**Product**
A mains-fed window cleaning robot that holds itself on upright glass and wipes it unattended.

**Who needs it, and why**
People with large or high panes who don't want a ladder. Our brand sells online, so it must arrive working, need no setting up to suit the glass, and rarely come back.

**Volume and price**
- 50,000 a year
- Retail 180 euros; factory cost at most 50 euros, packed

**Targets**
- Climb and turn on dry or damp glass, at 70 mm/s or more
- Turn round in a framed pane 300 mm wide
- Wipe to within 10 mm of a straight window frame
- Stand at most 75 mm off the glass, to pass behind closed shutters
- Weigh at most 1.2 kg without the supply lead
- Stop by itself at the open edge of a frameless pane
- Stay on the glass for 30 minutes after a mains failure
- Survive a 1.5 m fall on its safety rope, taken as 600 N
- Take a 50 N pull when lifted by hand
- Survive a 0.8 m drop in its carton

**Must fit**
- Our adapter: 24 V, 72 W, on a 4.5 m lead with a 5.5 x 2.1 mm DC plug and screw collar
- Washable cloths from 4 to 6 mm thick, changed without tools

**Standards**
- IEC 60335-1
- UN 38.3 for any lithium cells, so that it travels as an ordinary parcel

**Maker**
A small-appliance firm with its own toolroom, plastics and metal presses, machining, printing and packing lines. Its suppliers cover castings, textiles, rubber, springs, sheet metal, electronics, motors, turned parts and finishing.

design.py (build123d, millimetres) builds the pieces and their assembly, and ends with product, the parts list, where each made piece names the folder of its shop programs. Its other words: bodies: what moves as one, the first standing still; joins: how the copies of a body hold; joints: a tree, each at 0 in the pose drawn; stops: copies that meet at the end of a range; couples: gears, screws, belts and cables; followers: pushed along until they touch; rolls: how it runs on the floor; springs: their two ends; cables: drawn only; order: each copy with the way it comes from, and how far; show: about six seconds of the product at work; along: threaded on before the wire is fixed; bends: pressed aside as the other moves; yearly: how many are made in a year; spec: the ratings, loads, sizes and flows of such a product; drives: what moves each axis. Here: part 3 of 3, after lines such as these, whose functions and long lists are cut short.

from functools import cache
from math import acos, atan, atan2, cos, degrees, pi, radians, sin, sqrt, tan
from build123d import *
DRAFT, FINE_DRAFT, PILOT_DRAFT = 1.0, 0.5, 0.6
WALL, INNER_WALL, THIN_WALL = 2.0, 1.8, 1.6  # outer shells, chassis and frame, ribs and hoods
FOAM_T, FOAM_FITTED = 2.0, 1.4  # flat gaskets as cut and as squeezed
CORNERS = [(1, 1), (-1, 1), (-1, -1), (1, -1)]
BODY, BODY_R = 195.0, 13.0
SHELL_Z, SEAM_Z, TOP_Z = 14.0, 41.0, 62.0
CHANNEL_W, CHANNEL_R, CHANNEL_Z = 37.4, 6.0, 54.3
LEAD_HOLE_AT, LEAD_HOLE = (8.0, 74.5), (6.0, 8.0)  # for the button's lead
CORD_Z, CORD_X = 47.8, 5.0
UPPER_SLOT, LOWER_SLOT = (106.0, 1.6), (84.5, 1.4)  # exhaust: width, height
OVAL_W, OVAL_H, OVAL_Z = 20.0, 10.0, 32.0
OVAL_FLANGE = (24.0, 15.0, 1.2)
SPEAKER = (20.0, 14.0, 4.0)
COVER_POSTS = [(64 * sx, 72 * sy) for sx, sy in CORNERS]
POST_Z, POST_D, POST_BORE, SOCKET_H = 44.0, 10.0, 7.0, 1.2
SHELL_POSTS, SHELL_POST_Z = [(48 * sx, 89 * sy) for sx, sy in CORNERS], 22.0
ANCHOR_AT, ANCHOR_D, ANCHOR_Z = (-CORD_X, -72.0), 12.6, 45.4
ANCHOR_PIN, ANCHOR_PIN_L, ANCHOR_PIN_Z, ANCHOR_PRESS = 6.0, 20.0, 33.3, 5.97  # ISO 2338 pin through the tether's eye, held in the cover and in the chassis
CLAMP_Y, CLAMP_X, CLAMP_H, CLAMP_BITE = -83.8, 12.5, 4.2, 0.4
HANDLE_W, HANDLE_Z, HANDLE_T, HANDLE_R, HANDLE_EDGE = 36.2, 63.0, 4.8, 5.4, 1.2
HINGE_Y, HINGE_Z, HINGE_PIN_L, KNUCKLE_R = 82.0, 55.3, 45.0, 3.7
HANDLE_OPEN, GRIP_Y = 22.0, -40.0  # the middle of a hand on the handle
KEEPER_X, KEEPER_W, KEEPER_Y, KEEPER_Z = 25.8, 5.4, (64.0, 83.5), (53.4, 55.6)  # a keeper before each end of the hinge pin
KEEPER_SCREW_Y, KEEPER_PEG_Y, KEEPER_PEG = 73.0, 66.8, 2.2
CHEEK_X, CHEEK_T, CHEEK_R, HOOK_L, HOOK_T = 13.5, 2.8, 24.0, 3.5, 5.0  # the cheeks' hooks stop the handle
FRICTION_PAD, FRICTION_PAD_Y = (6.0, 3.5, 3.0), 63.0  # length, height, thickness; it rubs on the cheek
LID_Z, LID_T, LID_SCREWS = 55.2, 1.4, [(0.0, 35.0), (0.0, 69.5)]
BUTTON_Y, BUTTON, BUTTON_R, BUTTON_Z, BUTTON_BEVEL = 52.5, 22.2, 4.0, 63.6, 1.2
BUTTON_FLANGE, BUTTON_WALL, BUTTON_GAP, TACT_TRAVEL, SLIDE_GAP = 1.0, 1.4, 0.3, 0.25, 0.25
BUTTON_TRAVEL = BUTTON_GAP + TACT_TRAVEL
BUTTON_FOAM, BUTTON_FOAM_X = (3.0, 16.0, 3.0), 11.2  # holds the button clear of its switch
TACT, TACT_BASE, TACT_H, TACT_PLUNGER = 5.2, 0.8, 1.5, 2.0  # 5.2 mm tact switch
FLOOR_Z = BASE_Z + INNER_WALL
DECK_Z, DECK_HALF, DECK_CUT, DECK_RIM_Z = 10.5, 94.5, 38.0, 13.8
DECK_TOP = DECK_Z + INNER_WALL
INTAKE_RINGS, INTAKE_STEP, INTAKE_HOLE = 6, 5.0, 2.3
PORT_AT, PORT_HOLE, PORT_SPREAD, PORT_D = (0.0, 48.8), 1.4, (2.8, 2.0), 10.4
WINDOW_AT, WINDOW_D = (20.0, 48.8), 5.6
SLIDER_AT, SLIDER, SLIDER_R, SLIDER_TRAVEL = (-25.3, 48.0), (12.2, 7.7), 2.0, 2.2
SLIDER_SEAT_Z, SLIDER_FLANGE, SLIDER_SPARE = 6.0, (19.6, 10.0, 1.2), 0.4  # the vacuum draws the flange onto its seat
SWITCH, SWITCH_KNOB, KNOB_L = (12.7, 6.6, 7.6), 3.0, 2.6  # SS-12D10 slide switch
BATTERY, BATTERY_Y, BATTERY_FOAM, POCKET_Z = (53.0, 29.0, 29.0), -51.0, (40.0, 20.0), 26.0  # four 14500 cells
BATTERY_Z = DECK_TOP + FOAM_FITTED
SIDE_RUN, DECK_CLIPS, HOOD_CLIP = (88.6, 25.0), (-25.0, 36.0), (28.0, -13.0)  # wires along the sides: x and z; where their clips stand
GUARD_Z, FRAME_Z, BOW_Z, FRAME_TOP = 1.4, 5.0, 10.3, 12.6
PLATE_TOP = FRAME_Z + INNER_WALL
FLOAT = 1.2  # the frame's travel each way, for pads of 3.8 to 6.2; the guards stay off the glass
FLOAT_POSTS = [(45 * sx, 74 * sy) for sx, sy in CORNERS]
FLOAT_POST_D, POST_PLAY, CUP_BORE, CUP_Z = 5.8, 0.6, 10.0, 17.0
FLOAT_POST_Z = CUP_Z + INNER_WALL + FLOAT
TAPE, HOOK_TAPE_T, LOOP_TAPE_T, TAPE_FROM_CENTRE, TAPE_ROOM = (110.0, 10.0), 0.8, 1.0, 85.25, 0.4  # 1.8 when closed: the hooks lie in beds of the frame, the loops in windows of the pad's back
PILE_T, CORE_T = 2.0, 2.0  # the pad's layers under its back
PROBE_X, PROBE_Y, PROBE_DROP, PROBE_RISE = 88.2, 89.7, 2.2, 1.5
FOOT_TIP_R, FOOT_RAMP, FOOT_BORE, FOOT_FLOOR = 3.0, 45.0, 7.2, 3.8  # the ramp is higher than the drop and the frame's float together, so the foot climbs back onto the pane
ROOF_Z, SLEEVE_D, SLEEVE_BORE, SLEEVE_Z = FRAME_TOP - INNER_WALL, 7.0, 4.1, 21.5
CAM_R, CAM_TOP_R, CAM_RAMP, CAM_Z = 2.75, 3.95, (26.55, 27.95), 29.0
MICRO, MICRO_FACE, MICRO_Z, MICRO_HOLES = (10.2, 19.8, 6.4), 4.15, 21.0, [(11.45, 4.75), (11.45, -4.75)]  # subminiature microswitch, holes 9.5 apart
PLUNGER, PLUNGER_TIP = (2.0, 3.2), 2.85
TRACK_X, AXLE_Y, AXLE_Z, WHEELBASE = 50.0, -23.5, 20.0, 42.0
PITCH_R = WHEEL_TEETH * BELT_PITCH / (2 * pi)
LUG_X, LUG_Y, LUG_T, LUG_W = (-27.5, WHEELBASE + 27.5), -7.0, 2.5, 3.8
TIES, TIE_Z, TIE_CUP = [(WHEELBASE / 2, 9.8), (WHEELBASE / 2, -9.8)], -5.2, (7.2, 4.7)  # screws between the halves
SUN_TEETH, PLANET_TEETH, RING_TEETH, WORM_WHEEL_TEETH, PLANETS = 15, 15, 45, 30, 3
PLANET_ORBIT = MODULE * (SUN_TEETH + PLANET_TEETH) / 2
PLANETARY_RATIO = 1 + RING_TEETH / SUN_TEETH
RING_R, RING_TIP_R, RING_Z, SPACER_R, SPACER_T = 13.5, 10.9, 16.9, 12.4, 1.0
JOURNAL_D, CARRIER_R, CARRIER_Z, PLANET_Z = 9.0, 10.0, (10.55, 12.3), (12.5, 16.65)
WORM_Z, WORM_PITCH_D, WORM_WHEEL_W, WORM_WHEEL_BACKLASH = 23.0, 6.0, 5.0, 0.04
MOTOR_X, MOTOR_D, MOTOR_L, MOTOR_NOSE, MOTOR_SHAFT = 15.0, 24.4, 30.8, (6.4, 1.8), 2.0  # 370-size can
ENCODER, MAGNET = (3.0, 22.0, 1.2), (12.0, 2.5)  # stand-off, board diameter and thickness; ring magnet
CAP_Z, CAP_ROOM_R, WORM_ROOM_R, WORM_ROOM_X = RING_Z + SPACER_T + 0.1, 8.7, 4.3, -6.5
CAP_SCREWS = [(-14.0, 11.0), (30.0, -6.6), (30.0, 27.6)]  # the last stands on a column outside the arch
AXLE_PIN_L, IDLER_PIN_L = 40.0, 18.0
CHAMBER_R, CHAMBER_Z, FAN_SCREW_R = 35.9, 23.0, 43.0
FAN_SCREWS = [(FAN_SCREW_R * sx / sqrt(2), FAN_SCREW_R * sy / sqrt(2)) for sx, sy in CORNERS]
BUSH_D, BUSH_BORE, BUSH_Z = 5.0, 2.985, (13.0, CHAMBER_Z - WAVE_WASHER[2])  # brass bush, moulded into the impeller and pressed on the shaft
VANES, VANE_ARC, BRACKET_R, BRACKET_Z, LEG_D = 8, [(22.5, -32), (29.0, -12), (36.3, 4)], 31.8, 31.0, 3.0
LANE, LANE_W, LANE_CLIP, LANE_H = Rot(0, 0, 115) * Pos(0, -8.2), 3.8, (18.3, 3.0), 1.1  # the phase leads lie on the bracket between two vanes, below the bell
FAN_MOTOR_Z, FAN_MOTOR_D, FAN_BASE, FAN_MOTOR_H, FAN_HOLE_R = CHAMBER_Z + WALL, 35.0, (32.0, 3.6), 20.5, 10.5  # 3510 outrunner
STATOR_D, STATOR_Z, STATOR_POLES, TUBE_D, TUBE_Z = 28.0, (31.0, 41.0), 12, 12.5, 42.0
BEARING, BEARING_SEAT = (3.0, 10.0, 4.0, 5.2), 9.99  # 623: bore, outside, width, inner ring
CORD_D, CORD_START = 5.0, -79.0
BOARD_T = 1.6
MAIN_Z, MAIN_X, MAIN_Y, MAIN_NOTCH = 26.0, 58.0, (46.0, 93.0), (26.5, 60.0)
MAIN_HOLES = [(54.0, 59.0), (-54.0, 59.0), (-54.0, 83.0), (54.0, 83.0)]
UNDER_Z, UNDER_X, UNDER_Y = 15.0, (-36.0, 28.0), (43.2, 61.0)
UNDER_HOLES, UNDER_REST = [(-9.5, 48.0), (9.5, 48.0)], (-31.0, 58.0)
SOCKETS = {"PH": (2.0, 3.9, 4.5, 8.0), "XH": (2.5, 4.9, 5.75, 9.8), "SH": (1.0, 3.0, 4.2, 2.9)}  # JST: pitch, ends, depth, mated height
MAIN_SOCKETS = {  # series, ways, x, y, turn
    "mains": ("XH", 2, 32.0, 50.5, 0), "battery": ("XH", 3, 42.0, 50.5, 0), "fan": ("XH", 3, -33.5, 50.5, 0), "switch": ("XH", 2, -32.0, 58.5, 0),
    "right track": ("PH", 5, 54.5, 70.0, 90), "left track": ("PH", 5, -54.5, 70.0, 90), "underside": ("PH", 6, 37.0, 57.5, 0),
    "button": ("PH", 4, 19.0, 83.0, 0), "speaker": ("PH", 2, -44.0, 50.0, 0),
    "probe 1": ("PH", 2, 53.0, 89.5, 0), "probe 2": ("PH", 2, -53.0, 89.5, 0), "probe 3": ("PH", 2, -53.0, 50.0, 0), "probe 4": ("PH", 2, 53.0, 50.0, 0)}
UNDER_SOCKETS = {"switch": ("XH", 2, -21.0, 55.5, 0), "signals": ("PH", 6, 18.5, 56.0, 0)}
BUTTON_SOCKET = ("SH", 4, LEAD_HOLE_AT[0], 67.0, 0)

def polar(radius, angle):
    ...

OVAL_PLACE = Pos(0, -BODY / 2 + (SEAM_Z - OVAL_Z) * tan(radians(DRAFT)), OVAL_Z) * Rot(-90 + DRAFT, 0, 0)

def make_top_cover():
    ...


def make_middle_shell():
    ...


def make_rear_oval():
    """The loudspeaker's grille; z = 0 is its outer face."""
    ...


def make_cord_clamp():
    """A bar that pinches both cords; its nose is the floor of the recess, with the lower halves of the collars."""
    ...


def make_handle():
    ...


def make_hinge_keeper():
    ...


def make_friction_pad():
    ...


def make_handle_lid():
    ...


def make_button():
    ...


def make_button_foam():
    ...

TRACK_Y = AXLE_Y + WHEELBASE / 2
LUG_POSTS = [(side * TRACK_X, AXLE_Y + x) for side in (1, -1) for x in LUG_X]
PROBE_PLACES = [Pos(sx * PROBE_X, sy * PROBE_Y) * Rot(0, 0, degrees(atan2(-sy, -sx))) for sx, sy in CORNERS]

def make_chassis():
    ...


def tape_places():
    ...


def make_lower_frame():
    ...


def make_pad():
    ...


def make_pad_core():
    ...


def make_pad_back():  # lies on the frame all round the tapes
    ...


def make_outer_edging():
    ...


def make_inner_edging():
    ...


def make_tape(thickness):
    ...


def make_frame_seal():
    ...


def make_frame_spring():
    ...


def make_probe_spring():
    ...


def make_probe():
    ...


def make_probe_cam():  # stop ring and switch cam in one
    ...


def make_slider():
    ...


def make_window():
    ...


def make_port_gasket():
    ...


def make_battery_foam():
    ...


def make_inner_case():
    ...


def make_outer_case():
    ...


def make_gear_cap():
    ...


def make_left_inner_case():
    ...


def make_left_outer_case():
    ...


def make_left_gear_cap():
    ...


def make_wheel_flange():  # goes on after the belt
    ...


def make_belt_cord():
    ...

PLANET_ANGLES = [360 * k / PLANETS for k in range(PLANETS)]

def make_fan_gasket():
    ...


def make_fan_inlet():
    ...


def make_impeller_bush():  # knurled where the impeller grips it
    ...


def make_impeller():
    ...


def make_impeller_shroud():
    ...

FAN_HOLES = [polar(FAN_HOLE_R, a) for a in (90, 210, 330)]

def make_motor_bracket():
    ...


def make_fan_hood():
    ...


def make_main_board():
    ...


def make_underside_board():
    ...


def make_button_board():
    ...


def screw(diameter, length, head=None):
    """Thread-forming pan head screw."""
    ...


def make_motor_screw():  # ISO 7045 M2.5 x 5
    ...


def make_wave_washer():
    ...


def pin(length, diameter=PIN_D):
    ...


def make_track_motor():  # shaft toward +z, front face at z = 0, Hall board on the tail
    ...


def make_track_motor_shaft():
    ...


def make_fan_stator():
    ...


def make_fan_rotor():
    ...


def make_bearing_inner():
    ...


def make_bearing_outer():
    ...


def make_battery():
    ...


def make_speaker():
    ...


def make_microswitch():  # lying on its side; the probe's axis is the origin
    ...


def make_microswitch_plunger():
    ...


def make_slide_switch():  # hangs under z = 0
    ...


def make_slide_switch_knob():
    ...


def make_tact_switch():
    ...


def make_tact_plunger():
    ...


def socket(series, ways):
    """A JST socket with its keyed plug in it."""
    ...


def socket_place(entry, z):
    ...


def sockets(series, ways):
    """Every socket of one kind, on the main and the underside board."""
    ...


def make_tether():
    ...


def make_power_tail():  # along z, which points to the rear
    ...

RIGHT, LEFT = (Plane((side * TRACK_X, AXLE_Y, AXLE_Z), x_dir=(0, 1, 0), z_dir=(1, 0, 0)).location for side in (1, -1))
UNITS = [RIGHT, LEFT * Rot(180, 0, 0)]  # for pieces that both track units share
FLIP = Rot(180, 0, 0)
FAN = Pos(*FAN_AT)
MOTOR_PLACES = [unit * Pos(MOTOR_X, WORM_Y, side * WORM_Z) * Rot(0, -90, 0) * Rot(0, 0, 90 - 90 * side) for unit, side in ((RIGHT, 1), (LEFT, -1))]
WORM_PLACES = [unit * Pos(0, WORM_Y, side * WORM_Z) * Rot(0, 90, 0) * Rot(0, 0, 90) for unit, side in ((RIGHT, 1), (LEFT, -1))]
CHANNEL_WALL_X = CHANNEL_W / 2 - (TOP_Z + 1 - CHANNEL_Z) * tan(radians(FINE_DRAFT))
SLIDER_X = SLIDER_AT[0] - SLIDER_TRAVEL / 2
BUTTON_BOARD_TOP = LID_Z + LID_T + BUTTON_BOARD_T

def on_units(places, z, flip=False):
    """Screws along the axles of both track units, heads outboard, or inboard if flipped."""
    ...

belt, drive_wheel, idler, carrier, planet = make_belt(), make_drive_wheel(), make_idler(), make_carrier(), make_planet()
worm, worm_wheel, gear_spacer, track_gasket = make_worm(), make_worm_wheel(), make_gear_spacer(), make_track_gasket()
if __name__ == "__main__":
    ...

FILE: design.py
    track_motor, track_shaft, axle_pin, idler_pin = make_track_motor(), make_track_motor_shaft(), pin(AXLE_PIN_L), pin(IDLER_PIN_L)
    probe, probe_cam, probe_spring, frame_spring = make_probe(), make_probe_cam(), make_probe_spring(), make_frame_spring()
    microswitch, plunger, battery_foam = make_microswitch(), make_microswitch_plunger(), make_battery_foam()
    hook_tape, loop_tape, belt_cord, wheel_flange = make_tape(HOOK_TAPE_T), make_tape(LOOP_TAPE_T), make_belt_cord(), make_wheel_flange()
    bearing_inner, bearing_outer, motor_screw = make_bearing_inner(), make_bearing_outer(), make_motor_screw()
    friction_pad, button_foam, hinge_keeper = make_friction_pad(), make_button_foam(), make_hinge_keeper()
    bearing_places = [FAN * Pos(0, 0, z) for z in (CHAMBER_Z, TUBE_Z - BEARING[2])]
    assembly = Compound(children=[
        make_chassis(),  # Chassis-1
        make_middle_shell(),  # Middle shell-1
        make_top_cover(),  # Top cover-1
        OVAL_PLACE * make_rear_oval(),  # Rear oval-1
        OVAL_PLACE * Pos(0, 0, WALL + OVAL_FLANGE[2]) * make_speaker(),  # Speaker-1
        Pos(0, 0, CORD_Z) * make_tether(),  # Tether-1
        Pos(CORD_X, 0, CORD_Z) * Rot(90, 0, 0) * make_power_tail(),  # Power tail-1
        make_cord_clamp(),  # Cord clamp-1
        Pos(*ANCHOR_AT, ANCHOR_PIN_Z) * pin(ANCHOR_PIN_L, ANCHOR_PIN),  # Anchor pin-1
        make_handle(),  # Handle-1
        *[Pos(side * CHANNEL_WALL_X, FRICTION_PAD_Y, CHANNEL_Z + FRICTION_PAD[1] / 2) * Rot(90, -90 * side, 0) * friction_pad for side in (1, -1)],  # Friction pad
        Pos(0, 0, LID_Z) * make_handle_lid(),  # Handle lid-1
        Pos(-HINGE_PIN_L / 2, HINGE_Y, HINGE_Z) * Rot(0, 90, 0) * pin(HINGE_PIN_L),  # Hinge pin-1
        *[Pos(side * KEEPER_X, 0) * hinge_keeper for side in (1, -1)],  # Hinge keeper
        Pos(0, BUTTON_Y) * make_button(),  # Button-1
        Pos(0, 0, LID_Z + LID_T) * make_button_board(),  # Button board-1
        *[Pos(side * BUTTON_FOAM_X, BUTTON_Y, BUTTON_BOARD_TOP) * button_foam for side in (1, -1)],  # Button foam
        Pos(0, BUTTON_Y, BUTTON_BOARD_TOP) * make_tact_switch(),  # Tact switch-1
        Pos(0, BUTTON_Y, BUTTON_BOARD_TOP + TACT_H - TACT_BASE) * make_tact_plunger(),  # Tact plunger-1
        socket_place(BUTTON_SOCKET, BUTTON_BOARD_TOP) * socket("SH", 4),  # Connector SH4-1
        make_lower_frame(),  # Lower frame-1
        make_frame_seal(),  # Frame seal-1
        *[Pos(*at, PLATE_TOP) * frame_spring for at in FLOAT_POSTS],  # Frame spring
        make_pad(),  # Pad-1
        Pos(0, 0, PILE_T) * make_pad_core(),  # Pad core-1
        Pos(0, 0, PILE_T + CORE_T) * make_pad_back(),  # Pad back-1
        make_outer_edging(),  # Outer edging-1
        make_inner_edging(),  # Inner edging-1
        *[place * Pos(0, 0, FRAME_Z) * hook_tape for place in tape_places()],  # Hook tape
        *[place * Pos(0, 0, PILE_T + CORE_T) * loop_tape for place in tape_places()],  # Loop tape
        *[place * probe for place in PROBE_PLACES],  # Probe
        *[place * probe_cam for place in PROBE_PLACES],  # Probe cam
        *[place * Pos(0, 0, FOOT_FLOOR) * probe_spring for place in PROBE_PLACES],  # Probe spring
        *[place * Pos(0, 0, MICRO_Z) * microswitch for place in PROBE_PLACES],  # Microswitch
        *[place * Pos(0, 0, MICRO_Z + (MICRO[2] - PLUNGER[1]) / 2) * plunger for place in PROBE_PLACES],  # Microswitch plunger
        RIGHT * make_outer_case(),  # Right outer case-1
        RIGHT * make_inner_case(),  # Right inner case-1
        RIGHT * make_gear_cap(),  # Right gear cap-1
        LEFT * make_left_outer_case(),  # Left outer case-1
        LEFT * make_left_inner_case(),  # Left inner case-1
        LEFT * make_left_gear_cap(),  # Left gear cap-1
        *[unit * belt for unit in UNITS],  # Belt
        *[unit * belt_cord for unit in UNITS],  # Belt cord
        *[unit * drive_wheel for unit in UNITS],  # Drive wheel
        *[unit * Pos(WHEELBASE, 0) * idler for unit in UNITS],  # Idler
        *[unit * Pos(x, 0) * wheel_flange for x in (0, WHEELBASE) for unit in UNITS],  # Wheel flange
        *[unit * carrier for unit in UNITS],  # Carrier
        *[unit * Rot(0, 0, a) * Pos(PLANET_ORBIT, 0) * planet for unit in UNITS for a in PLANET_ANGLES],  # Planet
        *[unit * Pos(0, 0, RING_Z) * gear_spacer for unit in UNITS],  # Gear spacer
        *[unit * worm_wheel for unit in UNITS],  # Worm wheel
        *[unit * Pos(0, 0, -IDLER_PIN_L / 2) * axle_pin for unit in UNITS],  # Axle pin
        *[unit * Pos(WHEELBASE, 0, -IDLER_PIN_L / 2) * idler_pin for unit in UNITS],  # Idler pin
        *[place * worm for place in WORM_PLACES],  # Worm
        *[place * track_motor for place in MOTOR_PLACES],  # Track motor
        *[place * track_shaft for place in MOTOR_PLACES],  # Track motor shaft
        *[Pos(side * TRACK_X, TRACK_Y, FLOOR_Z) * track_gasket for side in (1, -1)],  # Track gasket
        FAN * Pos(0, 0, FLOOR_Z) * make_fan_gasket(),  # Fan gasket-1
        FAN * make_fan_inlet(),  # Fan inlet-1
        FAN * make_impeller(),  # Impeller-1
        FAN * make_impeller_shroud(),  # Impeller shroud-1
        FAN * make_impeller_bush(),  # Impeller bush-1
        FAN * Pos(0, 0, BUSH_Z[1]) * make_wave_washer(),  # Wave washer-1
        FAN * make_motor_bracket(),  # Motor bracket-1
        FAN * make_fan_hood(),  # Fan hood-1
        FAN * make_fan_stator(),  # Fan stator-1
        FAN * make_fan_rotor(),  # Fan rotor-1
        *[place * bearing_inner for place in bearing_places],  # Bearing inner ring
        *[place * bearing_outer for place in bearing_places],  # Bearing outer ring
        Pos(*WINDOW_AT) * make_window(),  # Window-1
        Pos(SLIDER_X, SLIDER_AT[1]) * make_slider(),  # Slider-1
        Pos(*SLIDER_AT, UNDER_Z) * make_slide_switch(),  # Slide switch-1
        Pos(SLIDER_X, SLIDER_AT[1], UNDER_Z - SWITCH[2] - KNOB_L) * make_slide_switch_knob(),  # Slide switch knob-1
        Pos(*PORT_AT, UNDER_Z - FOAM_T) * make_port_gasket(),  # Port gasket-1
        Pos(0, 0, UNDER_Z) * make_underside_board(),  # Underside board-1
        Pos(0, 0, MAIN_Z) * make_main_board(),  # Main board-1
        *sockets("XH", 2),  # Connector XH2
        *sockets("XH", 3),  # Connector XH3
        *sockets("PH", 2),  # Connector PH2
        *sockets("PH", 4),  # Connector PH4
        *sockets("PH", 5),  # Connector PH5
        *sockets("PH", 6),  # Connector PH6
        Pos(0, BATTERY_Y, BATTERY_Z) * make_battery(),  # Battery-1
        *[Pos(0, BATTERY_Y, z) * battery_foam for z in (DECK_TOP, BATTERY_Z + BATTERY[2])],  # Battery foam
        *[Pos(*at, POST_Z - WALL) * FLIP * screw(2.9, 9.5) for at in COVER_POSTS],  # Cover screw
        *[Pos(*at, DECK_Z) * FLIP * screw(2.9, 9.5) for at in SHELL_POSTS],  # Shell screw
        *[Pos(*at, AXLE_Z + LUG_Y + LUG_T) * screw(2.9, 9.5) for at in LUG_POSTS],  # Lug screw
        *[FAN * Pos(*at, BRACKET_Z + THIN_WALL) * screw(2.9, 16) for at in FAN_SCREWS],  # Hood screw
        *[FAN * Pos(*at, CHAMBER_Z) * FLIP * motor_screw for at in FAN_HOLES],  # Fan motor screw
        *[Pos(*at, FLOAT_POST_Z) * screw(2.9, 9.5, 8) for at in FLOAT_POSTS],  # Frame screw
        *[place * screw(2.2, 6.5) for place in on_units(CAP_SCREWS, CAP_Z + THIN_WALL)],  # Cap screw
        *[place * screw(2.2, 6.5) for place in on_units(TIES, TIE_Z - INNER_WALL, True) + on_units(CAP_SCREWS[2:], -INNER_WALL, True)],  # Case screw
        *[place * Pos(0, 0, CAM_Z) * screw(1.7, 6) for place in PROBE_PLACES],  # Probe screw
        *[place * Pos(*at, MICRO_Z + MICRO[2]) * screw(2.2, 13) for place in PROBE_PLACES for at in MICRO_HOLES],  # Switch screw
        *[Pos(*at, z + BOARD_T) * screw(2.2, 6.5) for holes, z in ((UNDER_HOLES, UNDER_Z), (MAIN_HOLES, MAIN_Z)) for at in holes],  # Board screw
        *[Pos(side * KEEPER_X, KEEPER_SCREW_Y, KEEPER_Z[0]) * FLIP * screw(2.2, 6.5) for side in (1, -1)],  # Keeper screw
        *[Pos(*at, LID_Z) * FLIP * screw(1.7, 6) for at in LID_SCREWS],  # Lid screw
        *[Pos(side * CLAMP_X, CLAMP_Y, CORD_Z - CLAMP_H) * FLIP * screw(2.2, 9) for side in (1, -1)],  # Clamp screw
    ])


# ================================================================ the product
GREY, DARK, BLACK, NATURAL = "#656a6d plastic", "#4c5053 plastic", "#202122 plastic", "#ece9e0 plastic"


def made(folder, material, finish, **more):
    return {"folder": folder, "material": material, "finish": finish, **more}


def bought(name, material, finish, grams, **more):
    return {"bought": name, "material": material, "finish": finish, "grams": grams, **more}


def copies(name, *numbers):
    return [f"{name}-{n}" for n in numbers]


def at(place, x=0.0, y=0.0, z=0.0):
    return [round(v, 3) for v in (place * Pos(x, y, z)).position]


TRACK_MOTOR = "brushed DC motor, 370 size, 24 V 4 W 7000 rpm, with knurled shaft and Hall encoder"
FAN_MOTOR = "brushless outer-rotor motor 3510, four poles, 1600 rpm a volt, 24 V 30 W 20000 rpm"
MICROSWITCH, SLIDE_SWITCH, TACT_SWITCH = "subminiature microswitch 20 x 10 x 6.4, central plunger, 0.25 N, trips at 0.5 of 1.2 mm", "slide switch SS-12D10, 30 V 3 A", "tact switch 5.2 x 1.5, 3.5 N"
HOOK_AND_LOOP = "hook and loop tape, 10 wide, moulded low hooks, 1.8 thick when closed"
pieces = {
    "Chassis": made("chassis", "ABS", "#74787b plastic"),
    "Middle shell": made("middle_shell", "ABS", GREY),
    "Top cover": made("top_cover", "ABS", GREY),
    "Rear oval": made("rear_oval", "ABS", GREY),
    "Cord clamp": made("cord_clamp", "PA6", GREY),
    "Hinge keeper": made("hinge_keeper", "ABS", BLACK),
    "Handle": made("handle", "PBT-GF30", GREY),  # 50 N at the grip bend it to 70 MPa beside the button
    "Friction pad": made("friction_pad", "rubber EPDM", "black rubber"),  # 40 Shore A, squeezed 22%: the pair holds 0.3 N m, ten times the handle's own weight
    "Handle lid": made("handle_lid", "ABS", DARK),
    "Button": made("button", "PC", "white plastic"),
    "Button foam": made("button_foam", "foam", "black rubber"),
    "Lower frame": made("lower_frame", "ABS", GREY),
    "Frame seal": made("frame_seal", "rubber EPDM", "black rubber"),  # 40 Shore A: the whole lip pushes with 0.5 to 3 N
    "Frame spring": made("frame_spring", "stainless steel 304", "stainless steel"),
    "Pad": made("pad", "fabric", "#b4b5b5 fabric"),  # microfibre pile
    "Pad core": made("pad_core", "foam", "black rubber"),  # core and back: closed cells, airtight
    "Pad back": made("pad_back", "foam", "black rubber"),
    "Probe": made("probe", "acetal (POM)", "#808285 plastic"),
    "Probe cam": made("probe_cam", "acetal (POM)", NATURAL),
    "Probe spring": made("probe_spring", "stainless steel 304", "stainless steel"),
    "Right outer case": made("right_outer_case", "PA6-GF30", BLACK),
    "Right inner case": made("right_inner_case", "PA6-GF30", BLACK),
    "Right gear cap": made("right_gear_cap", "ABS", BLACK),
    "Left outer case": made("left_outer_case", "PA6-GF30", BLACK),
    "Left inner case": made("left_inner_case", "PA6-GF30", BLACK),
    "Left gear cap": made("left_gear_cap", "ABS", BLACK),
    "Belt": made("belt", "rubber EPDM", "black rubber"),
    "Drive wheel": made("drive_wheel", "acetal (POM)", BLACK),
    "Idler": made("idler", "acetal (POM)", BLACK),
    "Wheel flange": made("wheel_flange", "acetal (POM)", BLACK),
    "Carrier": made("carrier", "acetal (POM)", NATURAL),
    "Planet": made("planet", "PA6", NATURAL),
    "Gear spacer": made("gear_spacer", "acetal (POM)", NATURAL),
    "Worm wheel": made("worm_wheel", "acetal (POM)", NATURAL),
    "Worm": made("worm", "brass C360", "brass"),
    "Track gasket": made("track_gasket", "foam", "black rubber"),
    "Fan gasket": made("fan_gasket", "foam", "black rubber"),
    "Fan inlet": made("fan_inlet", "ABS", BLACK),
    "Impeller": made("impeller", "PBT-GF30", DARK),
    "Impeller shroud": made("impeller_shroud", "PBT-GF30", DARK),
    "Impeller bush": made("impeller_bush", "brass C360", "brass"),
    "Motor bracket": made("motor_bracket", "PC-ABS", BLACK),
    "Fan hood": made("fan_hood", "PC-ABS", BLACK),
    "Window": made("window", "PC", "white plastic"),
    "Slider": made("slider", "ABS", "#d9694a plastic"),
    "Port gasket": made("port_gasket", "foam", "black rubber"),
    "Battery foam": made("battery_foam", "foam", "black rubber"),
    "Main board": made("main_board", "FR4", "green plastic"),
    "Underside board": made("underside_board", "FR4", "green plastic"),
    "Button board": made("button_board", "FR4", "green plastic"),
    "Outer edging": bought("overlock binding 4 x 5, polyester", "fabric", "#47494a fabric", 4),
    "Inner edging": bought("overlock binding 4 x 5, polyester, short length", "fabric", "#9b9c9c fabric", 3),
    "Hook tape": bought(HOOK_AND_LOOP, "fabric", "black fabric", 0.4),
    "Loop tape": bought(HOOK_AND_LOOP, "fabric", "black fabric", 0.3),
    "Belt cord": bought("endless woven polyester tension band 12 x 0.3, 193 long, 40 N for 1% of stretch", "fabric", "white fabric", 0.6),
    "Tether": bought("safety rope tail with eyes, braided polyester 4.6 mm", "fabric", "#6f7375 fabric", 3),
    "Power tail": bought("power tail 24 V 3 A with screw-collar DC socket 5.5 x 2.1", "TPE", "#b2b3b3 plastic", 8),
    "Speaker": bought("loudspeaker 22 x 14, 8 ohm 0.5 W, self-adhesive rim", "ABS", BLACK, 2),
    "Battery": bought("lithium-ion pack 14.8 V 750 mAh, four 14500 cells, with protection board and thermistor", "PVC", "#1d57c4 plastic", 82),
    "Track motor": bought(TRACK_MOTOR, "mild steel S235", "zinc steel", 50),
    "Track motor shaft": bought(TRACK_MOTOR, "steel C45", "steel", 3),
    "Fan stator": bought(FAN_MOTOR, "aluminium 6061-T6", "copper", 46,
                         threads=[{"male": False, "d": 2.5, "pitch": 0.45, "from": [x, y, FAN_MOTOR_Z], "to": [x, y, FAN_MOTOR_Z + FAN_BASE[1]]} for x, y in FAN_HOLES]),
    "Fan rotor": bought(FAN_MOTOR, "steel C45", "zinc steel", 34),
    "Wave washer": bought("bearing preload wave washer 3.2 x 5, free height 0.9, 5 N at 0.5", "spring steel", "steel", 0.01),
    "Bearing inner ring": {"bought": "BEARING 623"},
    "Bearing outer ring": {"bought": "BEARING 623"},
    "Microswitch": bought(MICROSWITCH, "PBT-GF30", BLACK, 1.5),
    "Microswitch plunger": bought(MICROSWITCH, "acetal (POM)", "red plastic", 0.1),
    "Slide switch": bought(SLIDE_SWITCH, "PBT-GF30", "zinc steel", 1.4),
    "Slide switch knob": bought(SLIDE_SWITCH, "acetal (POM)", BLACK, 0.1),
    "Tact switch": bought(TACT_SWITCH, "PBT-GF30", "zinc steel", 0.1),
    "Tact plunger": bought(TACT_SWITCH, "brass C260", "brass", 0.02),
    **{f"Connector {kind}": bought(f"JST {kind[:2]} socket and keyed plug, {kind[2]} ways, {amps} A", "PA6", NATURAL, grams)
       for kind, amps, grams in (("XH2", 3, 0.5), ("XH3", 3, 0.7), ("PH2", 2, 0.3), ("PH4", 2, 0.5), ("PH5", 2, 0.6), ("PH6", 2, 0.7), ("SH4", 1, 0.1))},
    "Hinge pin": {"bought": "ISO2338 3x45", "material": "stainless steel 303"},
    "Anchor pin": {"bought": "ISO2338 6x20", "material": "stainless steel 303"},
    "Axle pin": {"bought": "ISO2338 3x40", "material": "stainless steel 303"},
    "Idler pin": {"bought": "ISO2338 3x18", "material": "stainless steel 303"},
    **{name: {"bought": "TAPPING 2.9x9.5"} for name in ("Cover screw", "Shell screw", "Lug screw")},
    **{name: {"bought": "TAPPING 2.2x6.5"} for name in ("Cap screw", "Case screw", "Board screw", "Keeper screw")},
    **{name: {"bought": "TAPPING 1.7x6"} for name in ("Probe screw", "Lid screw")},
    "Hood screw": {"bought": "TAPPING 2.9x16"},
    "Switch screw": {"bought": "TAPPING 2.2x13"},
    "Clamp screw": {"bought": "TAPPING 2.2x9"},
    "Fan motor screw": {"bought": "ISO7045 M2.5x5"},  # with a locking patch on the thread
    "Frame screw": bought("flange-head screw for plastics 2.9 x 9.5, head 8", "cold-heading steel C10C", "zinc steel", 0.9,
                          threads=[{"male": True, "d": 2.9, "pitch": -1.3, "from": [0, 0, 0], "to": [0, 0, -9.5]}]),
}

FOUR = (1, 2, 3, 4)
UP, DOWN, ACROSS = [0, 0, 1], [0, 0, -1], [1, 0, 0]
bodies = {
    "body": ["Chassis-1"],
    "handle": ["Handle-1", "Handle lid-1", "Button board-1", "Tact switch-1", "Connector SH4-1", *copies("Button foam", 1, 2), *copies("Lid screw", 1, 2)],
    "button": ["Button-1"],
    "tact plunger": ["Tact plunger-1"],
    "slider": ["Slider-1", "Slide switch knob-1"],
    "fan": ["Fan rotor-1", "Impeller-1", "Impeller shroud-1", "Impeller bush-1", "Wave washer-1", *copies("Bearing inner ring", 1, 2)],
    "frame": ["Lower frame-1", "Frame seal-1", "Pad-1", "Pad core-1", "Pad back-1", "Outer edging-1", "Inner edging-1", *copies("Switch screw", *range(1, 9)),
              *[c for name in ("Hook tape", "Loop tape", "Microswitch", "Frame screw", "Frame spring", "Probe spring") for c in copies(name, *FOUR)]],
}
joints = [
    {"name": "handle", "type": "hinge", "on": "body", "moves": "handle", "at": [0, HINGE_Y, HINGE_Z], "axis": [-1, 0, 0], "range": [0, HANDLE_OPEN], "holds_by": ["Friction pad-1", "Handle-1"]},  # the other pad holds as much
    {"name": "button", "type": "slide", "on": "handle", "moves": "button", "at": [0, BUTTON_Y, BUTTON_Z], "axis": DOWN, "range": [0, BUTTON_TRAVEL], "holds_by": "hand"},  # the foam pushes it back
    {"name": "tact plunger", "type": "slide", "on": "handle", "moves": "tact plunger", "at": [0, BUTTON_Y, BUTTON_BOARD_TOP], "axis": DOWN, "range": [0, TACT_TRAVEL]},
    {"name": "slider", "type": "slide", "on": "body", "moves": "slider", "at": [SLIDER_X, SLIDER_AT[1], SLIDER_SEAT_Z], "axis": ACROSS, "range": [0, SLIDER_TRAVEL], "holds_by": ["Slide switch knob-1", "Slide switch-1"]},
    {"name": "fan", "type": "hinge", "on": "body", "moves": "fan", "at": at(FAN, z=FAN_MOTOR_Z), "axis": DOWN},
    {"name": "frame", "type": "slide", "on": "body", "moves": "frame", "at": [0, 0, CUP_Z], "axis": UP, "range": [-FLOAT, FLOAT], "lifted": True},  # it sinks as the pad is squeezed or wears
]
stops = [
    {"joint": "handle", "at": 0, "between": ["Handle-1", "Top cover-1"]},
    {"joint": "handle", "at": HANDLE_OPEN, "between": ["Handle-1", "Top cover-1"]},
    {"joint": "button", "at": 0, "between": ["Button-1", "Handle-1"]},
    {"joint": "frame", "at": -FLOAT, "between": ["Frame screw-1", "Chassis-1"]},  # all four screws land
    {"joint": "frame", "at": FLOAT, "between": ["Lower frame-1", "Chassis-1"]},
    *[{"joint": "slider", "at": end, "between": ["Slide switch knob-1", "Slide switch-1"]} for end in (0, SLIDER_TRAVEL)],
]
followers = [{"joint": "tact plunger", "between": ["Tact plunger-1", "Button-1"], "toward": -1}]
springs = [{"copy": f"Frame spring-{n}", "from": ["frame", [*post, PLATE_TOP]], "to": ["body", [*post, CUP_Z]]} for n, post in zip(FOUR, FLOAT_POSTS)]

joins = [
    *[[f"Friction pad-{n}", "Top cover-1", "glue"] for n in (1, 2)], *[[f"Button foam-{n}", "Button board-1", "glue"] for n in (1, 2)],
    ["Rear oval-1", "Middle shell-1", "glue"], ["Speaker-1", "Rear oval-1", "glue"], ["Window-1", "Chassis-1", "glue"],
    ["Anchor pin-1", "Top cover-1", "press"], ["Tact switch-1", "Button board-1", "solder"], ["Connector SH4-1", "Button board-1", "solder"],
    ["Slide switch-1", "Underside board-1", "solder"], ["Port gasket-1", "Underside board-1", "glue"], ["Frame seal-1", "Lower frame-1", "glue"],
    ["Battery foam-1", "Chassis-1", "glue"], ["Battery foam-2", "Battery-1", "glue"],
    ["Pad core-1", "Pad-1", "glue"], ["Pad back-1", "Pad core-1", "glue"], ["Outer edging-1", "Pad-1", "sew"], ["Inner edging-1", "Pad-1", "sew"],
    ["Impeller-1", "Impeller bush-1", "overmould"], ["Impeller bush-1", "Fan rotor-1", "press"],
    ["Impeller shroud-1", "Impeller-1", "weld"],
    *[[f"Bearing outer ring-{n}", "Fan stator-1", "press"] for n in (1, 2)],
    ["Bearing inner ring-2", "Fan rotor-1", "press"],  # the lower inner ring slides on the shaft, so the wave washer alone loads the balls
]

# Sockets: each copy's name, by its place in the two tables.
socket_names, counted = {}, {}
for board_name, table in (("Main board-1", MAIN_SOCKETS), ("Underside board-1", UNDER_SOCKETS)):
    for use, (series, ways, *_) in table.items():
        counted[series, ways] = counted.get((series, ways), 0) + 1
        socket_names[board_name, use] = f"Connector {series}{ways}-{counted[series, ways]}"
        joins.append([socket_names[board_name, use], board_name, "solder"])

# Corner probes: the glass holds each foot in; past the pane's edge its spring (1.1 to 0.8 N) drops it, and the cam pushes the switch 1.1, or 0.9 after the play in ring and sleeve.
# The switch trips after 1.45 of the drop, which is more than the thickest pad lifts the frame.
for n, place, (sx, sy) in zip(FOUR, PROBE_PLACES, CORNERS):
    bodies[f"probe {n}"], bodies[f"plunger {n}"] = [f"Probe-{n}", f"Probe cam-{n}", f"Probe screw-{n}"], [f"Microswitch plunger-{n}"]
    joints += [
        {"name": f"probe {n}", "type": "slide", "on": "frame", "moves": f"probe {n}", "at": at(place, z=ROOF_Z), "axis": UP, "range": [-PROBE_DROP, PROBE_RISE], "lifted": True},  # it drops past the pane's edge
        {"name": f"plunger {n}", "type": "slide", "on": "frame", "moves": f"plunger {n}", "at": at(place, MICRO_FACE, 0, MICRO_Z + MICRO[2] / 2), "axis": [-sx, -sy, 0], "range": [-0.1, 1.2]}]
    stops += [{"joint": f"probe {n}", "at": -PROBE_DROP, "between": [f"Probe cam-{n}", "Lower frame-1"]}, {"joint": f"probe {n}", "at": PROBE_RISE, "between": [f"Probe-{n}", "Lower frame-1"]}]
    followers.append({"joint": f"plunger {n}", "between": [f"Microswitch plunger-{n}", f"Probe cam-{n}"], "toward": -1})
    springs.append({"copy": f"Probe spring-{n}", "from": [f"probe {n}", at(place, z=FOOT_FLOOR)], "to": ["frame", at(place, z=ROOF_Z)]})
    joins += [[f"Hook tape-{n}", "Lower frame-1", "glue"], [f"Loop tape-{n}", "Pad core-1", "glue"]]

# Track units: worm 30:1, planetary stage 4:1. 5200 rpm at the motor gives 43 rpm at the wheel, 80 mm/s at the belt's pitch line.
# The motor's 4.5 mN m (11 at the current limit) give 0.22 N m (0.53) at the wheel, at 40% efficiency; worm, gears and pins run in PTFE grease.
# The vacuum presses with 57 N, 48 of them inside the seal's lip. Less springs and lip, 42 N bear on the belts, 10.5 on the pad and 4.5 on the probes.
# Weight and drag ask 15 N going up, 0.13 N m a wheel, and so a friction of 0.36 at the belts: they grip with 38 N on dry glass (0.9) and 19 N on damp (0.45).
TRACK_SPEED = 80.0
couples, drives, unit_steps = [], [], []
for n, side, unit, worm_place in zip((1, 2), ("right", "left"), UNITS, WORM_PLACES):
    track, outer, inner, cap = f"{side} track", *(f"{side.title()} {name}-1" for name in ("outer case", "inner case", "gear cap"))
    own, out, flanges = (lambda name: f"{name}-{n}"), [3 - 2 * n, 0, 0], copies("Wheel flange", n, n + 2)
    bodies |= {track: [own("Drive wheel"), own("Carrier"), flanges[0]], f"{side} idler": [own("Idler"), flanges[1]], f"{side} worm wheel": [own("Worm wheel")], f"{side} motor": [own("Track motor shaft"), own("Worm")]}
    joints += [{"name": name, "type": "hinge", "on": "body", "moves": name, "at": point, "axis": axis} for name, point, axis in (
        (track, at(unit), [-1, 0, 0]), (f"{side} idler", at(unit, WHEELBASE), [-1, 0, 0]), (f"{side} worm wheel", at(unit, z=WORM_Z), [-1, 0, 0]), (f"{side} motor", at(worm_place), [0, 1, 0]))]
    planets = copies("Planet", *range(PLANETS * (n - 1) + 1, PLANETS * n + 1))
    for k, (name, angle) in enumerate(zip(planets, PLANET_ANGLES), 1):
        bodies[f"{side} planet {k}"] = [name]
        joints.append({"name": f"{side} planet {k}", "type": "hinge", "on": track, "moves": f"{side} planet {k}", "at": at(unit, *polar(PLANET_ORBIT, angle), PLANET_Z[0]), "axis": [-1, 0, 0]})
        couples.append({"follows": f"{side} planet {k}", "drive": track, "ratio": -RING_TEETH / PLANET_TEETH, "between": [name, outer], "planet": True})
    couples += [
        {"follows": f"{side} worm wheel", "drive": track, "ratio": PLANETARY_RATIO, "between": [own("Worm wheel"), planets[0]], "planet": True},
        {"follows": f"{side} motor", "drive": f"{side} worm wheel", "ratio": -WORM_WHEEL_TEETH, "between": [own("Worm"), own("Worm wheel")]},
        {"follows": f"{side} idler", "drive": track, "between": [own("Idler"), own("Drive wheel")], "belt": own("Belt")}]
    joins += [[own("Worm"), own("Track motor shaft"), "press"], [own("Belt"), own("Belt cord"), "overmould"], [own("Axle pin"), inner, "press"], [own("Idler pin"), inner, "press"],
              [flanges[0], own("Drive wheel"), "weld"], [flanges[1], own("Idler"), "weld"]]  # ultrasonic: the spigot shears into the rim
    drives.append({"joint": track, "by": [own("Track motor"), own("Track motor shaft")], "rated": 0.22, "peak": 0.53, "speed": round(degrees(TRACK_SPEED / PITCH_R))})
    inward = [-out[0], 0, 0]
    unit_steps += [
        {"group": f"{side} belt", "steps": [
            {"put": [own("Belt cord")]}, {"put": [own("Belt")], "from": out, "travel": 20},
            {"put": [own("Drive wheel"), own("Idler")], "from": out, "travel": 25}, {"put": flanges, "from": inward, "travel": 20}]},
        {"group": f"{side} motor", "steps": [{"put": [own("Track motor"), own("Track motor shaft")]}, {"put": [own("Worm")], "from": [0, -1, 0], "travel": 25}]},
        {"group": f"{side} unit", "steps": [
            {"put": [outer]},
            {"put": [own("Carrier")], "from": out, "travel": 25},
            {"put": planets, "from": out, "travel": 15},
            {"put": [own("Gear spacer")], "from": out, "travel": 15},
            {"put": [own("Worm wheel")], "from": out, "travel": 20},
            {"put": [own("Axle pin")], "from": out, "travel": 45},
            {"put": [f"@{side} motor"], "from": out, "travel": 30},
            {"put": [cap], "from": out, "travel": 30},
            {"put": copies("Cap screw", *range(3 * n - 2, 3 * n + 1)), "from": out, "travel": 25},
            {"put": [own("Idler pin")], "from": inward, "travel": 25},
            {"put": [f"@{side} belt"], "from": inward, "travel": 25},
            {"put": [inner], "from": inward, "travel": 20},
            {"put": copies("Case screw", 2 * n - 1, 2 * n, 4 + n), "from": inward, "travel": 20}]}]

# At 20000 rpm the fan's tip runs at 65 m/s, which gives 2200 Pa and takes about 0.0105 N m at 1.8 A. The motor is wound for the pack, and pulsed on the mains.
# The bush is pressed on against the back of the bell until it is flush with the shaft; the rotor is then balanced to G6.3 by notching the impeller's rims.
# On the pack it runs at 17000 rpm: 1600 Pa and 41 N for 17 W, which lasts 40 minutes.
drives.append({"joint": "fan", "by": ["Fan stator-1", "Fan rotor-1"], "rated": 0.012, "peak": 0.018, "speed": 20000 * 6})


def put(names, way=UP, travel=60):
    return {"put": [names] if isinstance(names, str) else names, "from": way, "travel": travel}


def board_sockets(board_name):
    return [name for (owner, _), name in socket_names.items() if owner == board_name]


OVAL_WAY = [0, cos(radians(DRAFT)), -sin(radians(DRAFT))]
order = [
    *unit_steps,
    {"group": "impeller", "steps": [{"put": ["Impeller bush-1"]}, put("Impeller-1", UP, 15), put("Impeller shroud-1", DOWN, 15)]},
    {"group": "fan unit", "steps": [
        {"put": ["Fan stator-1"]},
        # a sleeve through the empty lower seat backs the upper inner ring while the rotor is pressed in
        put(["Bearing inner ring-2", "Bearing outer ring-2"], UP, 10), put("Fan rotor-1", UP, 35),
        # the lower bearing slides over the shaft and is pressed by its outer ring, with the stator's base in a collet and the bell free
        put(["Bearing inner ring-1", "Bearing outer ring-1"], DOWN, 20),
        put("Motor bracket-1", DOWN, 25), put(copies("Fan motor screw", 1, 2, 3), DOWN, 20), put("Wave washer-1", DOWN, 20), put("@impeller", DOWN, 20)]},
    {"group": "underside board", "steps": [
        {"put": ["Underside board-1"]}, put(["Slide switch-1", "Slide switch knob-1"], DOWN, 10), put("Port gasket-1", DOWN, 10), put(board_sockets("Underside board-1"), UP, 10)]},
    {"group": "main board", "steps": [{"put": ["Main board-1"]}, put(board_sockets("Main board-1"), UP, 10)]},
    {"group": "shell", "steps": [{"put": ["Middle shell-1"]}, put("Rear oval-1", OVAL_WAY, 15), put("Speaker-1", OVAL_WAY, 15)]},
    {"group": "frame", "steps": [
        {"put": ["Lower frame-1"]},
        put(copies("Probe spring", *FOUR), DOWN, 20), put(copies("Probe", *FOUR), DOWN, 35), put(copies("Probe cam", *FOUR), UP, 15), put(copies("Probe screw", *FOUR), UP, 15),
        *[put([f"Microswitch-{n}", f"Microswitch plunger-{n}"], [-sx, -sy, 0], 10) for n, (sx, sy) in zip(FOUR, CORNERS)],
        put(copies("Switch screw", *range(1, 9)), UP, 20), put(copies("Frame spring", *FOUR), UP, 20), put("Frame seal-1", UP, 30)]},
    {"group": "button board", "steps": [{"put": ["Button board-1"]}, put(["Tact switch-1", "Tact plunger-1"], UP, 10), put("Connector SH4-1", UP, 10), put(copies("Button foam", 1, 2), UP, 10)]},
    {"group": "handle", "steps": [{"put": ["Handle-1"]}, put("Button-1", DOWN, 30), put("@button board", DOWN, 30), put("Handle lid-1", DOWN, 30), put(copies("Lid screw", 1, 2), DOWN, 30)]},
    {"group": "cover", "steps": [
        {"put": ["Top cover-1"]}, put(copies("Friction pad", 1, 2), UP, 15),
        {"put": ["@handle"], "path": [[0, 0, 5], [0, HOOK_L + 0.5, 0], [0, 0, 25]]},
        put("Hinge pin-1", ACROSS, HINGE_PIN_L + 1), put(copies("Hinge keeper", 1, 2), DOWN, 20), put(copies("Keeper screw", 1, 2), DOWN, 20),
        # both tails come finished, and go in by the mouth of the recess and down through its open floor, eye or plug first
        {"put": ["Tether-1"], "in_place": "threaded"}, {"put": ["Power tail-1"], "in_place": "threaded"},
        put("Anchor pin-1", DOWN, 20), put("Cord clamp-1", DOWN, 15), put(copies("Clamp screw", 1, 2), DOWN, 15)]},
    {"group": "pad", "steps": [
        {"put": ["Pad-1"]}, put("Pad core-1", UP, 10), put("Pad back-1", UP, 10), put("Outer edging-1", DOWN, 10), put("Inner edging-1", DOWN, 10), *[put([f"Hook tape-{n}", f"Loop tape-{n}"], UP, 10) for n in FOUR]]},
    {"put": ["Chassis-1"]},
    put("Window-1"), put("Slider-1"), put("@underside board"), put(copies("Board screw", 1, 2)),
    put(copies("Track gasket", 1, 2)), put("@right unit"), put("@left unit"), put(copies("Lug screw", *FOUR)),
    put("Fan gasket-1"), put("Fan inlet-1"), put("@fan unit"), put("Fan hood-1"), put(copies("Hood screw", *FOUR)),
    put("@shell"), put(copies("Shell screw", *FOUR), DOWN, 20),
    put("@frame", DOWN, 40), put(copies("Frame screw", *FOUR)),
    put("Battery foam-1"), put("Battery-1"), put("Battery foam-2"), put("@main board"), put(copies("Board screw", 3, 4, 5, 6)),
    put("@cover"), put(copies("Cover screw", *FOUR), DOWN), put("@pad", DOWN, 15),
]


def lead(d, finish, corners, starts_on="body"):
    """A wire along straight runs, bent to a little over three diameters."""
    points = [Vector(corner) for corner in corners]
    ways = [(b - a).normalized() for a, b in zip(points, points[1:])]
    through = [(points[0], ways[0])]
    for corner, before, after in zip(points[1:], ways, ways[1:]):
        reach = 3.2 * d * tan(radians(before.get_angle(after)) / 2)
        through += [(corner - before * reach, before), (corner + after * reach, after)]
    through.append((points[-1], ways[-1]))
    return {"d": d, "finish": f"{finish} plastic",
            "through": [[starts_on if k < 2 else "body", [round(v, 2) for v in point], [round(v, 3) for v in way]] for k, (point, way) in enumerate(through)]}


def plug(use, height, way=None, table=MAIN_SOCKETS, z=MAIN_Z):
    """The last two corners of a wire: over its plug at this height, and in it. way: which contact, or the middle for a sheathed cable."""
    series, ways, *_ = entry = table[use]
    x, y, top = at(socket_place(entry, z + BOARD_T), 0 if way is None else (way - (ways - 1) / 2) * SOCKETS[series][0], 0, SOCKETS[series][3])
    return [(x, y, height), (x, y, top)]


# Rails
#   24 V 3 A from the adapter, by the power tail and its two wires to the "mains" socket; 4 A fuse, damping capacitor and diode on the main board.
#   14.8 V 750 mAh from the pack, by two wires to the "battery" socket and a second diode; the third wire is its thermistor's.
#   Charger CN3704, ahead of the slider and without the controller: 0.43 A, then 16.8 V, in 2 h; it precharges, ends the charge, and stops outside 0 to 50 C.
#   Bus: the higher of the two, 3 A, out to the slide switch on the underside board and back. The slider cuts every drive; there is no stop button.
#   3.3 V 0.5 A from a converter on the bus: controller and Wi-Fi, gyroscope, pressure sensor, receiver, encoders, amplifier, lamps.
# Loads and inputs
#   Fan motor, 1.8 A (3 A peak): sensorless driver DRV10983, three wires. Track motors, 0.2 A (0.5 A limit): a DRV8870 and two wires each, and a cable to the encoder.
#   A shunt in each track driver goes to an analogue input: the rise in current tells that the robot has met a window frame.
#   Probe switches: an input each, two wires. Button, which pauses the tracks, and its two lamps: four wires past the hinge.
#   Pressure sensor, receiver and lamp on the underside board: six cores. Loudspeaker: PAM8301, two wires. There are no brakes.
POWER_WIRE, SIGNAL_WIRE, RUN_Z, LOOP_Z = 1.4, 1.0, 39.0, 44.0
RED_BLACK = ((0, "red"), (1, "black"))
cables = [
    lead(2.2, "grey", [*plug("signals", LOOP_Z, None, UNDER_SOCKETS, UNDER_Z)[::-1], *plug("underside", LOOP_Z)]),
]
for k, colour in enumerate(("red", "black", "white", "blue")):
    x, z, low = BUTTON_SOCKET[2] + (k - 1.5) * SOCKETS["SH"][0], BUTTON_BOARD_TOP + 1.4, LOOP_Z - 2 + k
    into = plug("button", low, k)
    slack = [(x, 81, low), (-24, 81, low), (-24, 88.5, low), (into[0][0], 88.5, low)]  # lets the cover lift far enough to pull the plug
    cables.append(lead(0.8, colour, [(x, BUTTON_SOCKET[3] + SOCKETS["SH"][2] / 2, z), (x, LEAD_HOLE_AT[1], z), (x, LEAD_HOLE_AT[1], low), *slack, *into], "handle"))
for k, colour in RED_BLACK:
    step, rear = 1.6 * k - 0.8, BATTERY_Y - BATTERY[1] / 2
    cables += [
        lead(POWER_WIRE, colour, [(CORD_X + step, CORD_START, CORD_Z), (CORD_X + step, rear - 7 - step, CORD_Z), (HOOD_CLIP[0] + step, rear - 7 - step, CORD_Z), (HOOD_CLIP[0] + step, -32, CORD_Z),
                                  (HOOD_CLIP[0] + step, -18, RUN_Z), (HOOD_CLIP[0] + step, 20, RUN_Z), (HOOD_CLIP[0] + 2 + step, 38, LOOP_Z), *plug("mains", LOOP_Z, k)]),
        lead(POWER_WIRE, "red", [*plug("switch", LOOP_Z + step, k, UNDER_SOCKETS, UNDER_Z)[::-1], *plug("switch", LOOP_Z + step, 1 - k)]),
        lead(SIGNAL_WIRE, colour, [at(OVAL_PLACE, -8 + step, 0, WALL + OVAL_FLANGE[2] + SPEAKER[2] / 2), (-8 + step, -83 + step, OVAL_Z), (-34 + step, -83 + step, OVAL_Z), (-34 + step, -42, RUN_Z),
                                   (-HOOD_CLIP[0] + step, -18, RUN_Z), (-HOOD_CLIP[0] + step, -2, RUN_Z), (-35 + step, 10, RUN_Z), (-35 + step, 34, 46), *plug("speaker", 46, k)]),
    ]
    for n, place, (sx, sy) in zip(FOUR, PROBE_PLACES, CORNERS):
        x, y, z = at(place, MICRO_FACE + MICRO[0] + 2.5, 8 * k * -sx * sy, MICRO_Z + MICRO[2] / 2 + 1)
        side_x, side_z = sx * (SIDE_RUN[0] + step), SIDE_RUN[1]
        along_side = [] if sy > 0 else [(side_x, -55, 34), (side_x, -34, side_z), (side_x, 52 + step, side_z), (sx * 62.5, 50 + step, side_z), (sx * 62.5, 50 + step, 41 + step)]
        cables.append(lead(SIGNAL_WIRE, colour, [(x, y, z), (x, y, 41 + step if sy > 0 else 34), *along_side, *plug(f"probe {n}", 41 + step, k)], "frame"))
for k, (d, colour) in enumerate(((POWER_WIRE, "red"), (SIGNAL_WIRE, "white"), (POWER_WIRE, "black"))):
    step = 1.5 * (k - 1)
    cables.append(lead(d, colour, [(BATTERY[0] / 2, BATTERY_Y - step, 36), (35.5 + step, BATTERY_Y - step, 36), (35.5 + step, -34, 46), (35.5 + step, 36, 46), *plug("battery", 46, k)]))
for k, colour in enumerate(("red", "yellow", "blue")):
    across, z = 1.15 * (1 - k), FAN_MOTOR_Z + LANE_H / 2
    start = sqrt((FAN_BASE[0] / 2) ** 2 - (LANE * Pos(0, across)).position.length ** 2)
    cables.append(lead(1.05, colour, [at(FAN * LANE, start, across, z), at(FAN * LANE, FAN_SCREW_R, across, z), at(FAN * LANE, FAN_SCREW_R, across, 41 + 1.2 * k), *plug("fan", 41 + 1.2 * k, k)]))
for side, sx, place in zip(("right", "left"), (1, -1), MOTOR_PLACES):
    x, y, z = at(place, ENCODER[1] / 2 - 2.9, 0, -MOTOR_L - ENCODER[0] - ENCODER[2] - 5)
    for way, d, colour, rise in ((0, SIGNAL_WIRE, "red", -3.0), (1, SIGNAL_WIRE, "black", -1.5), (3, 2.2, "grey", 1.0)):  # the motor's two wires, and the encoder's cable
        cables.append(lead(d, colour, [(x, y, z + rise), (x, y + 11, z + rise), (sx * 62, 56, LOOP_Z + 2 + rise), *plug(f"{side} track", LOOP_Z + 2 + rise, way)]))

product = {
    "name": "Square tracked window cleaning robot",
    "yearly": 50000,
    "pieces": pieces, "bodies": bodies, "joins": joins, "joints": joints, "stops": stops, "couples": couples, "followers": followers, "springs": springs,
    "drives": drives, "order": order, "cables": cables,
    "bends": [["Frame seal-1", "Chassis-1"], ["Button foam-1", "Button-1"], ["Button foam-2", "Button-1"]],
    "rolls": {"along": [0, 1, 0], "wheels": [["right track", "Drive wheel-1"], ["left track", "Drive wheel-2"]]},
    "show": [
        {"move": {"slider": SLIDER_TRAVEL, "button": BUTTON_TRAVEL}, "seconds": 0.3}, {"move": {"button": 0, "fan": 1440}, "seconds": 0.7},
        {"move": {"roll": 200, "fan": 5040}, "seconds": 2.5, "steady": True},
        {"move": {"roll": 100, "fan": 6840}, "seconds": 1.3, "steady": True},
        {"move": {"handle": HANDLE_OPEN}, "seconds": 0.9}, {"move": {"handle": 0}, "seconds": 0.7}],
    "spec": {
        "size": [BODY, None, HANDLE_Z], "grams": 1000, "volts": 24, "watts": 72,
        "loads": [{"on": "Handle-1", "newtons": 50, "way": UP, "at": [0, GRIP_Y, HANDLE_Z]},
                  {"on": "Anchor pin-1", "newtons": 600, "way": [0, -1, 0], "at": [*ANCHOR_AT, CORD_Z]}],  # the rope catches a fall of 1.5 m
        "flows": [{"of": "air", "in": at(FAN, INTAKE_STEP / 2, 0, FLOOR_Z + 1), "out": [UPPER_SLOT[0] / 4, WALL / 2 - BODY / 2, SEAM_Z - UPPER_SLOT[1] / 2]}]},
}
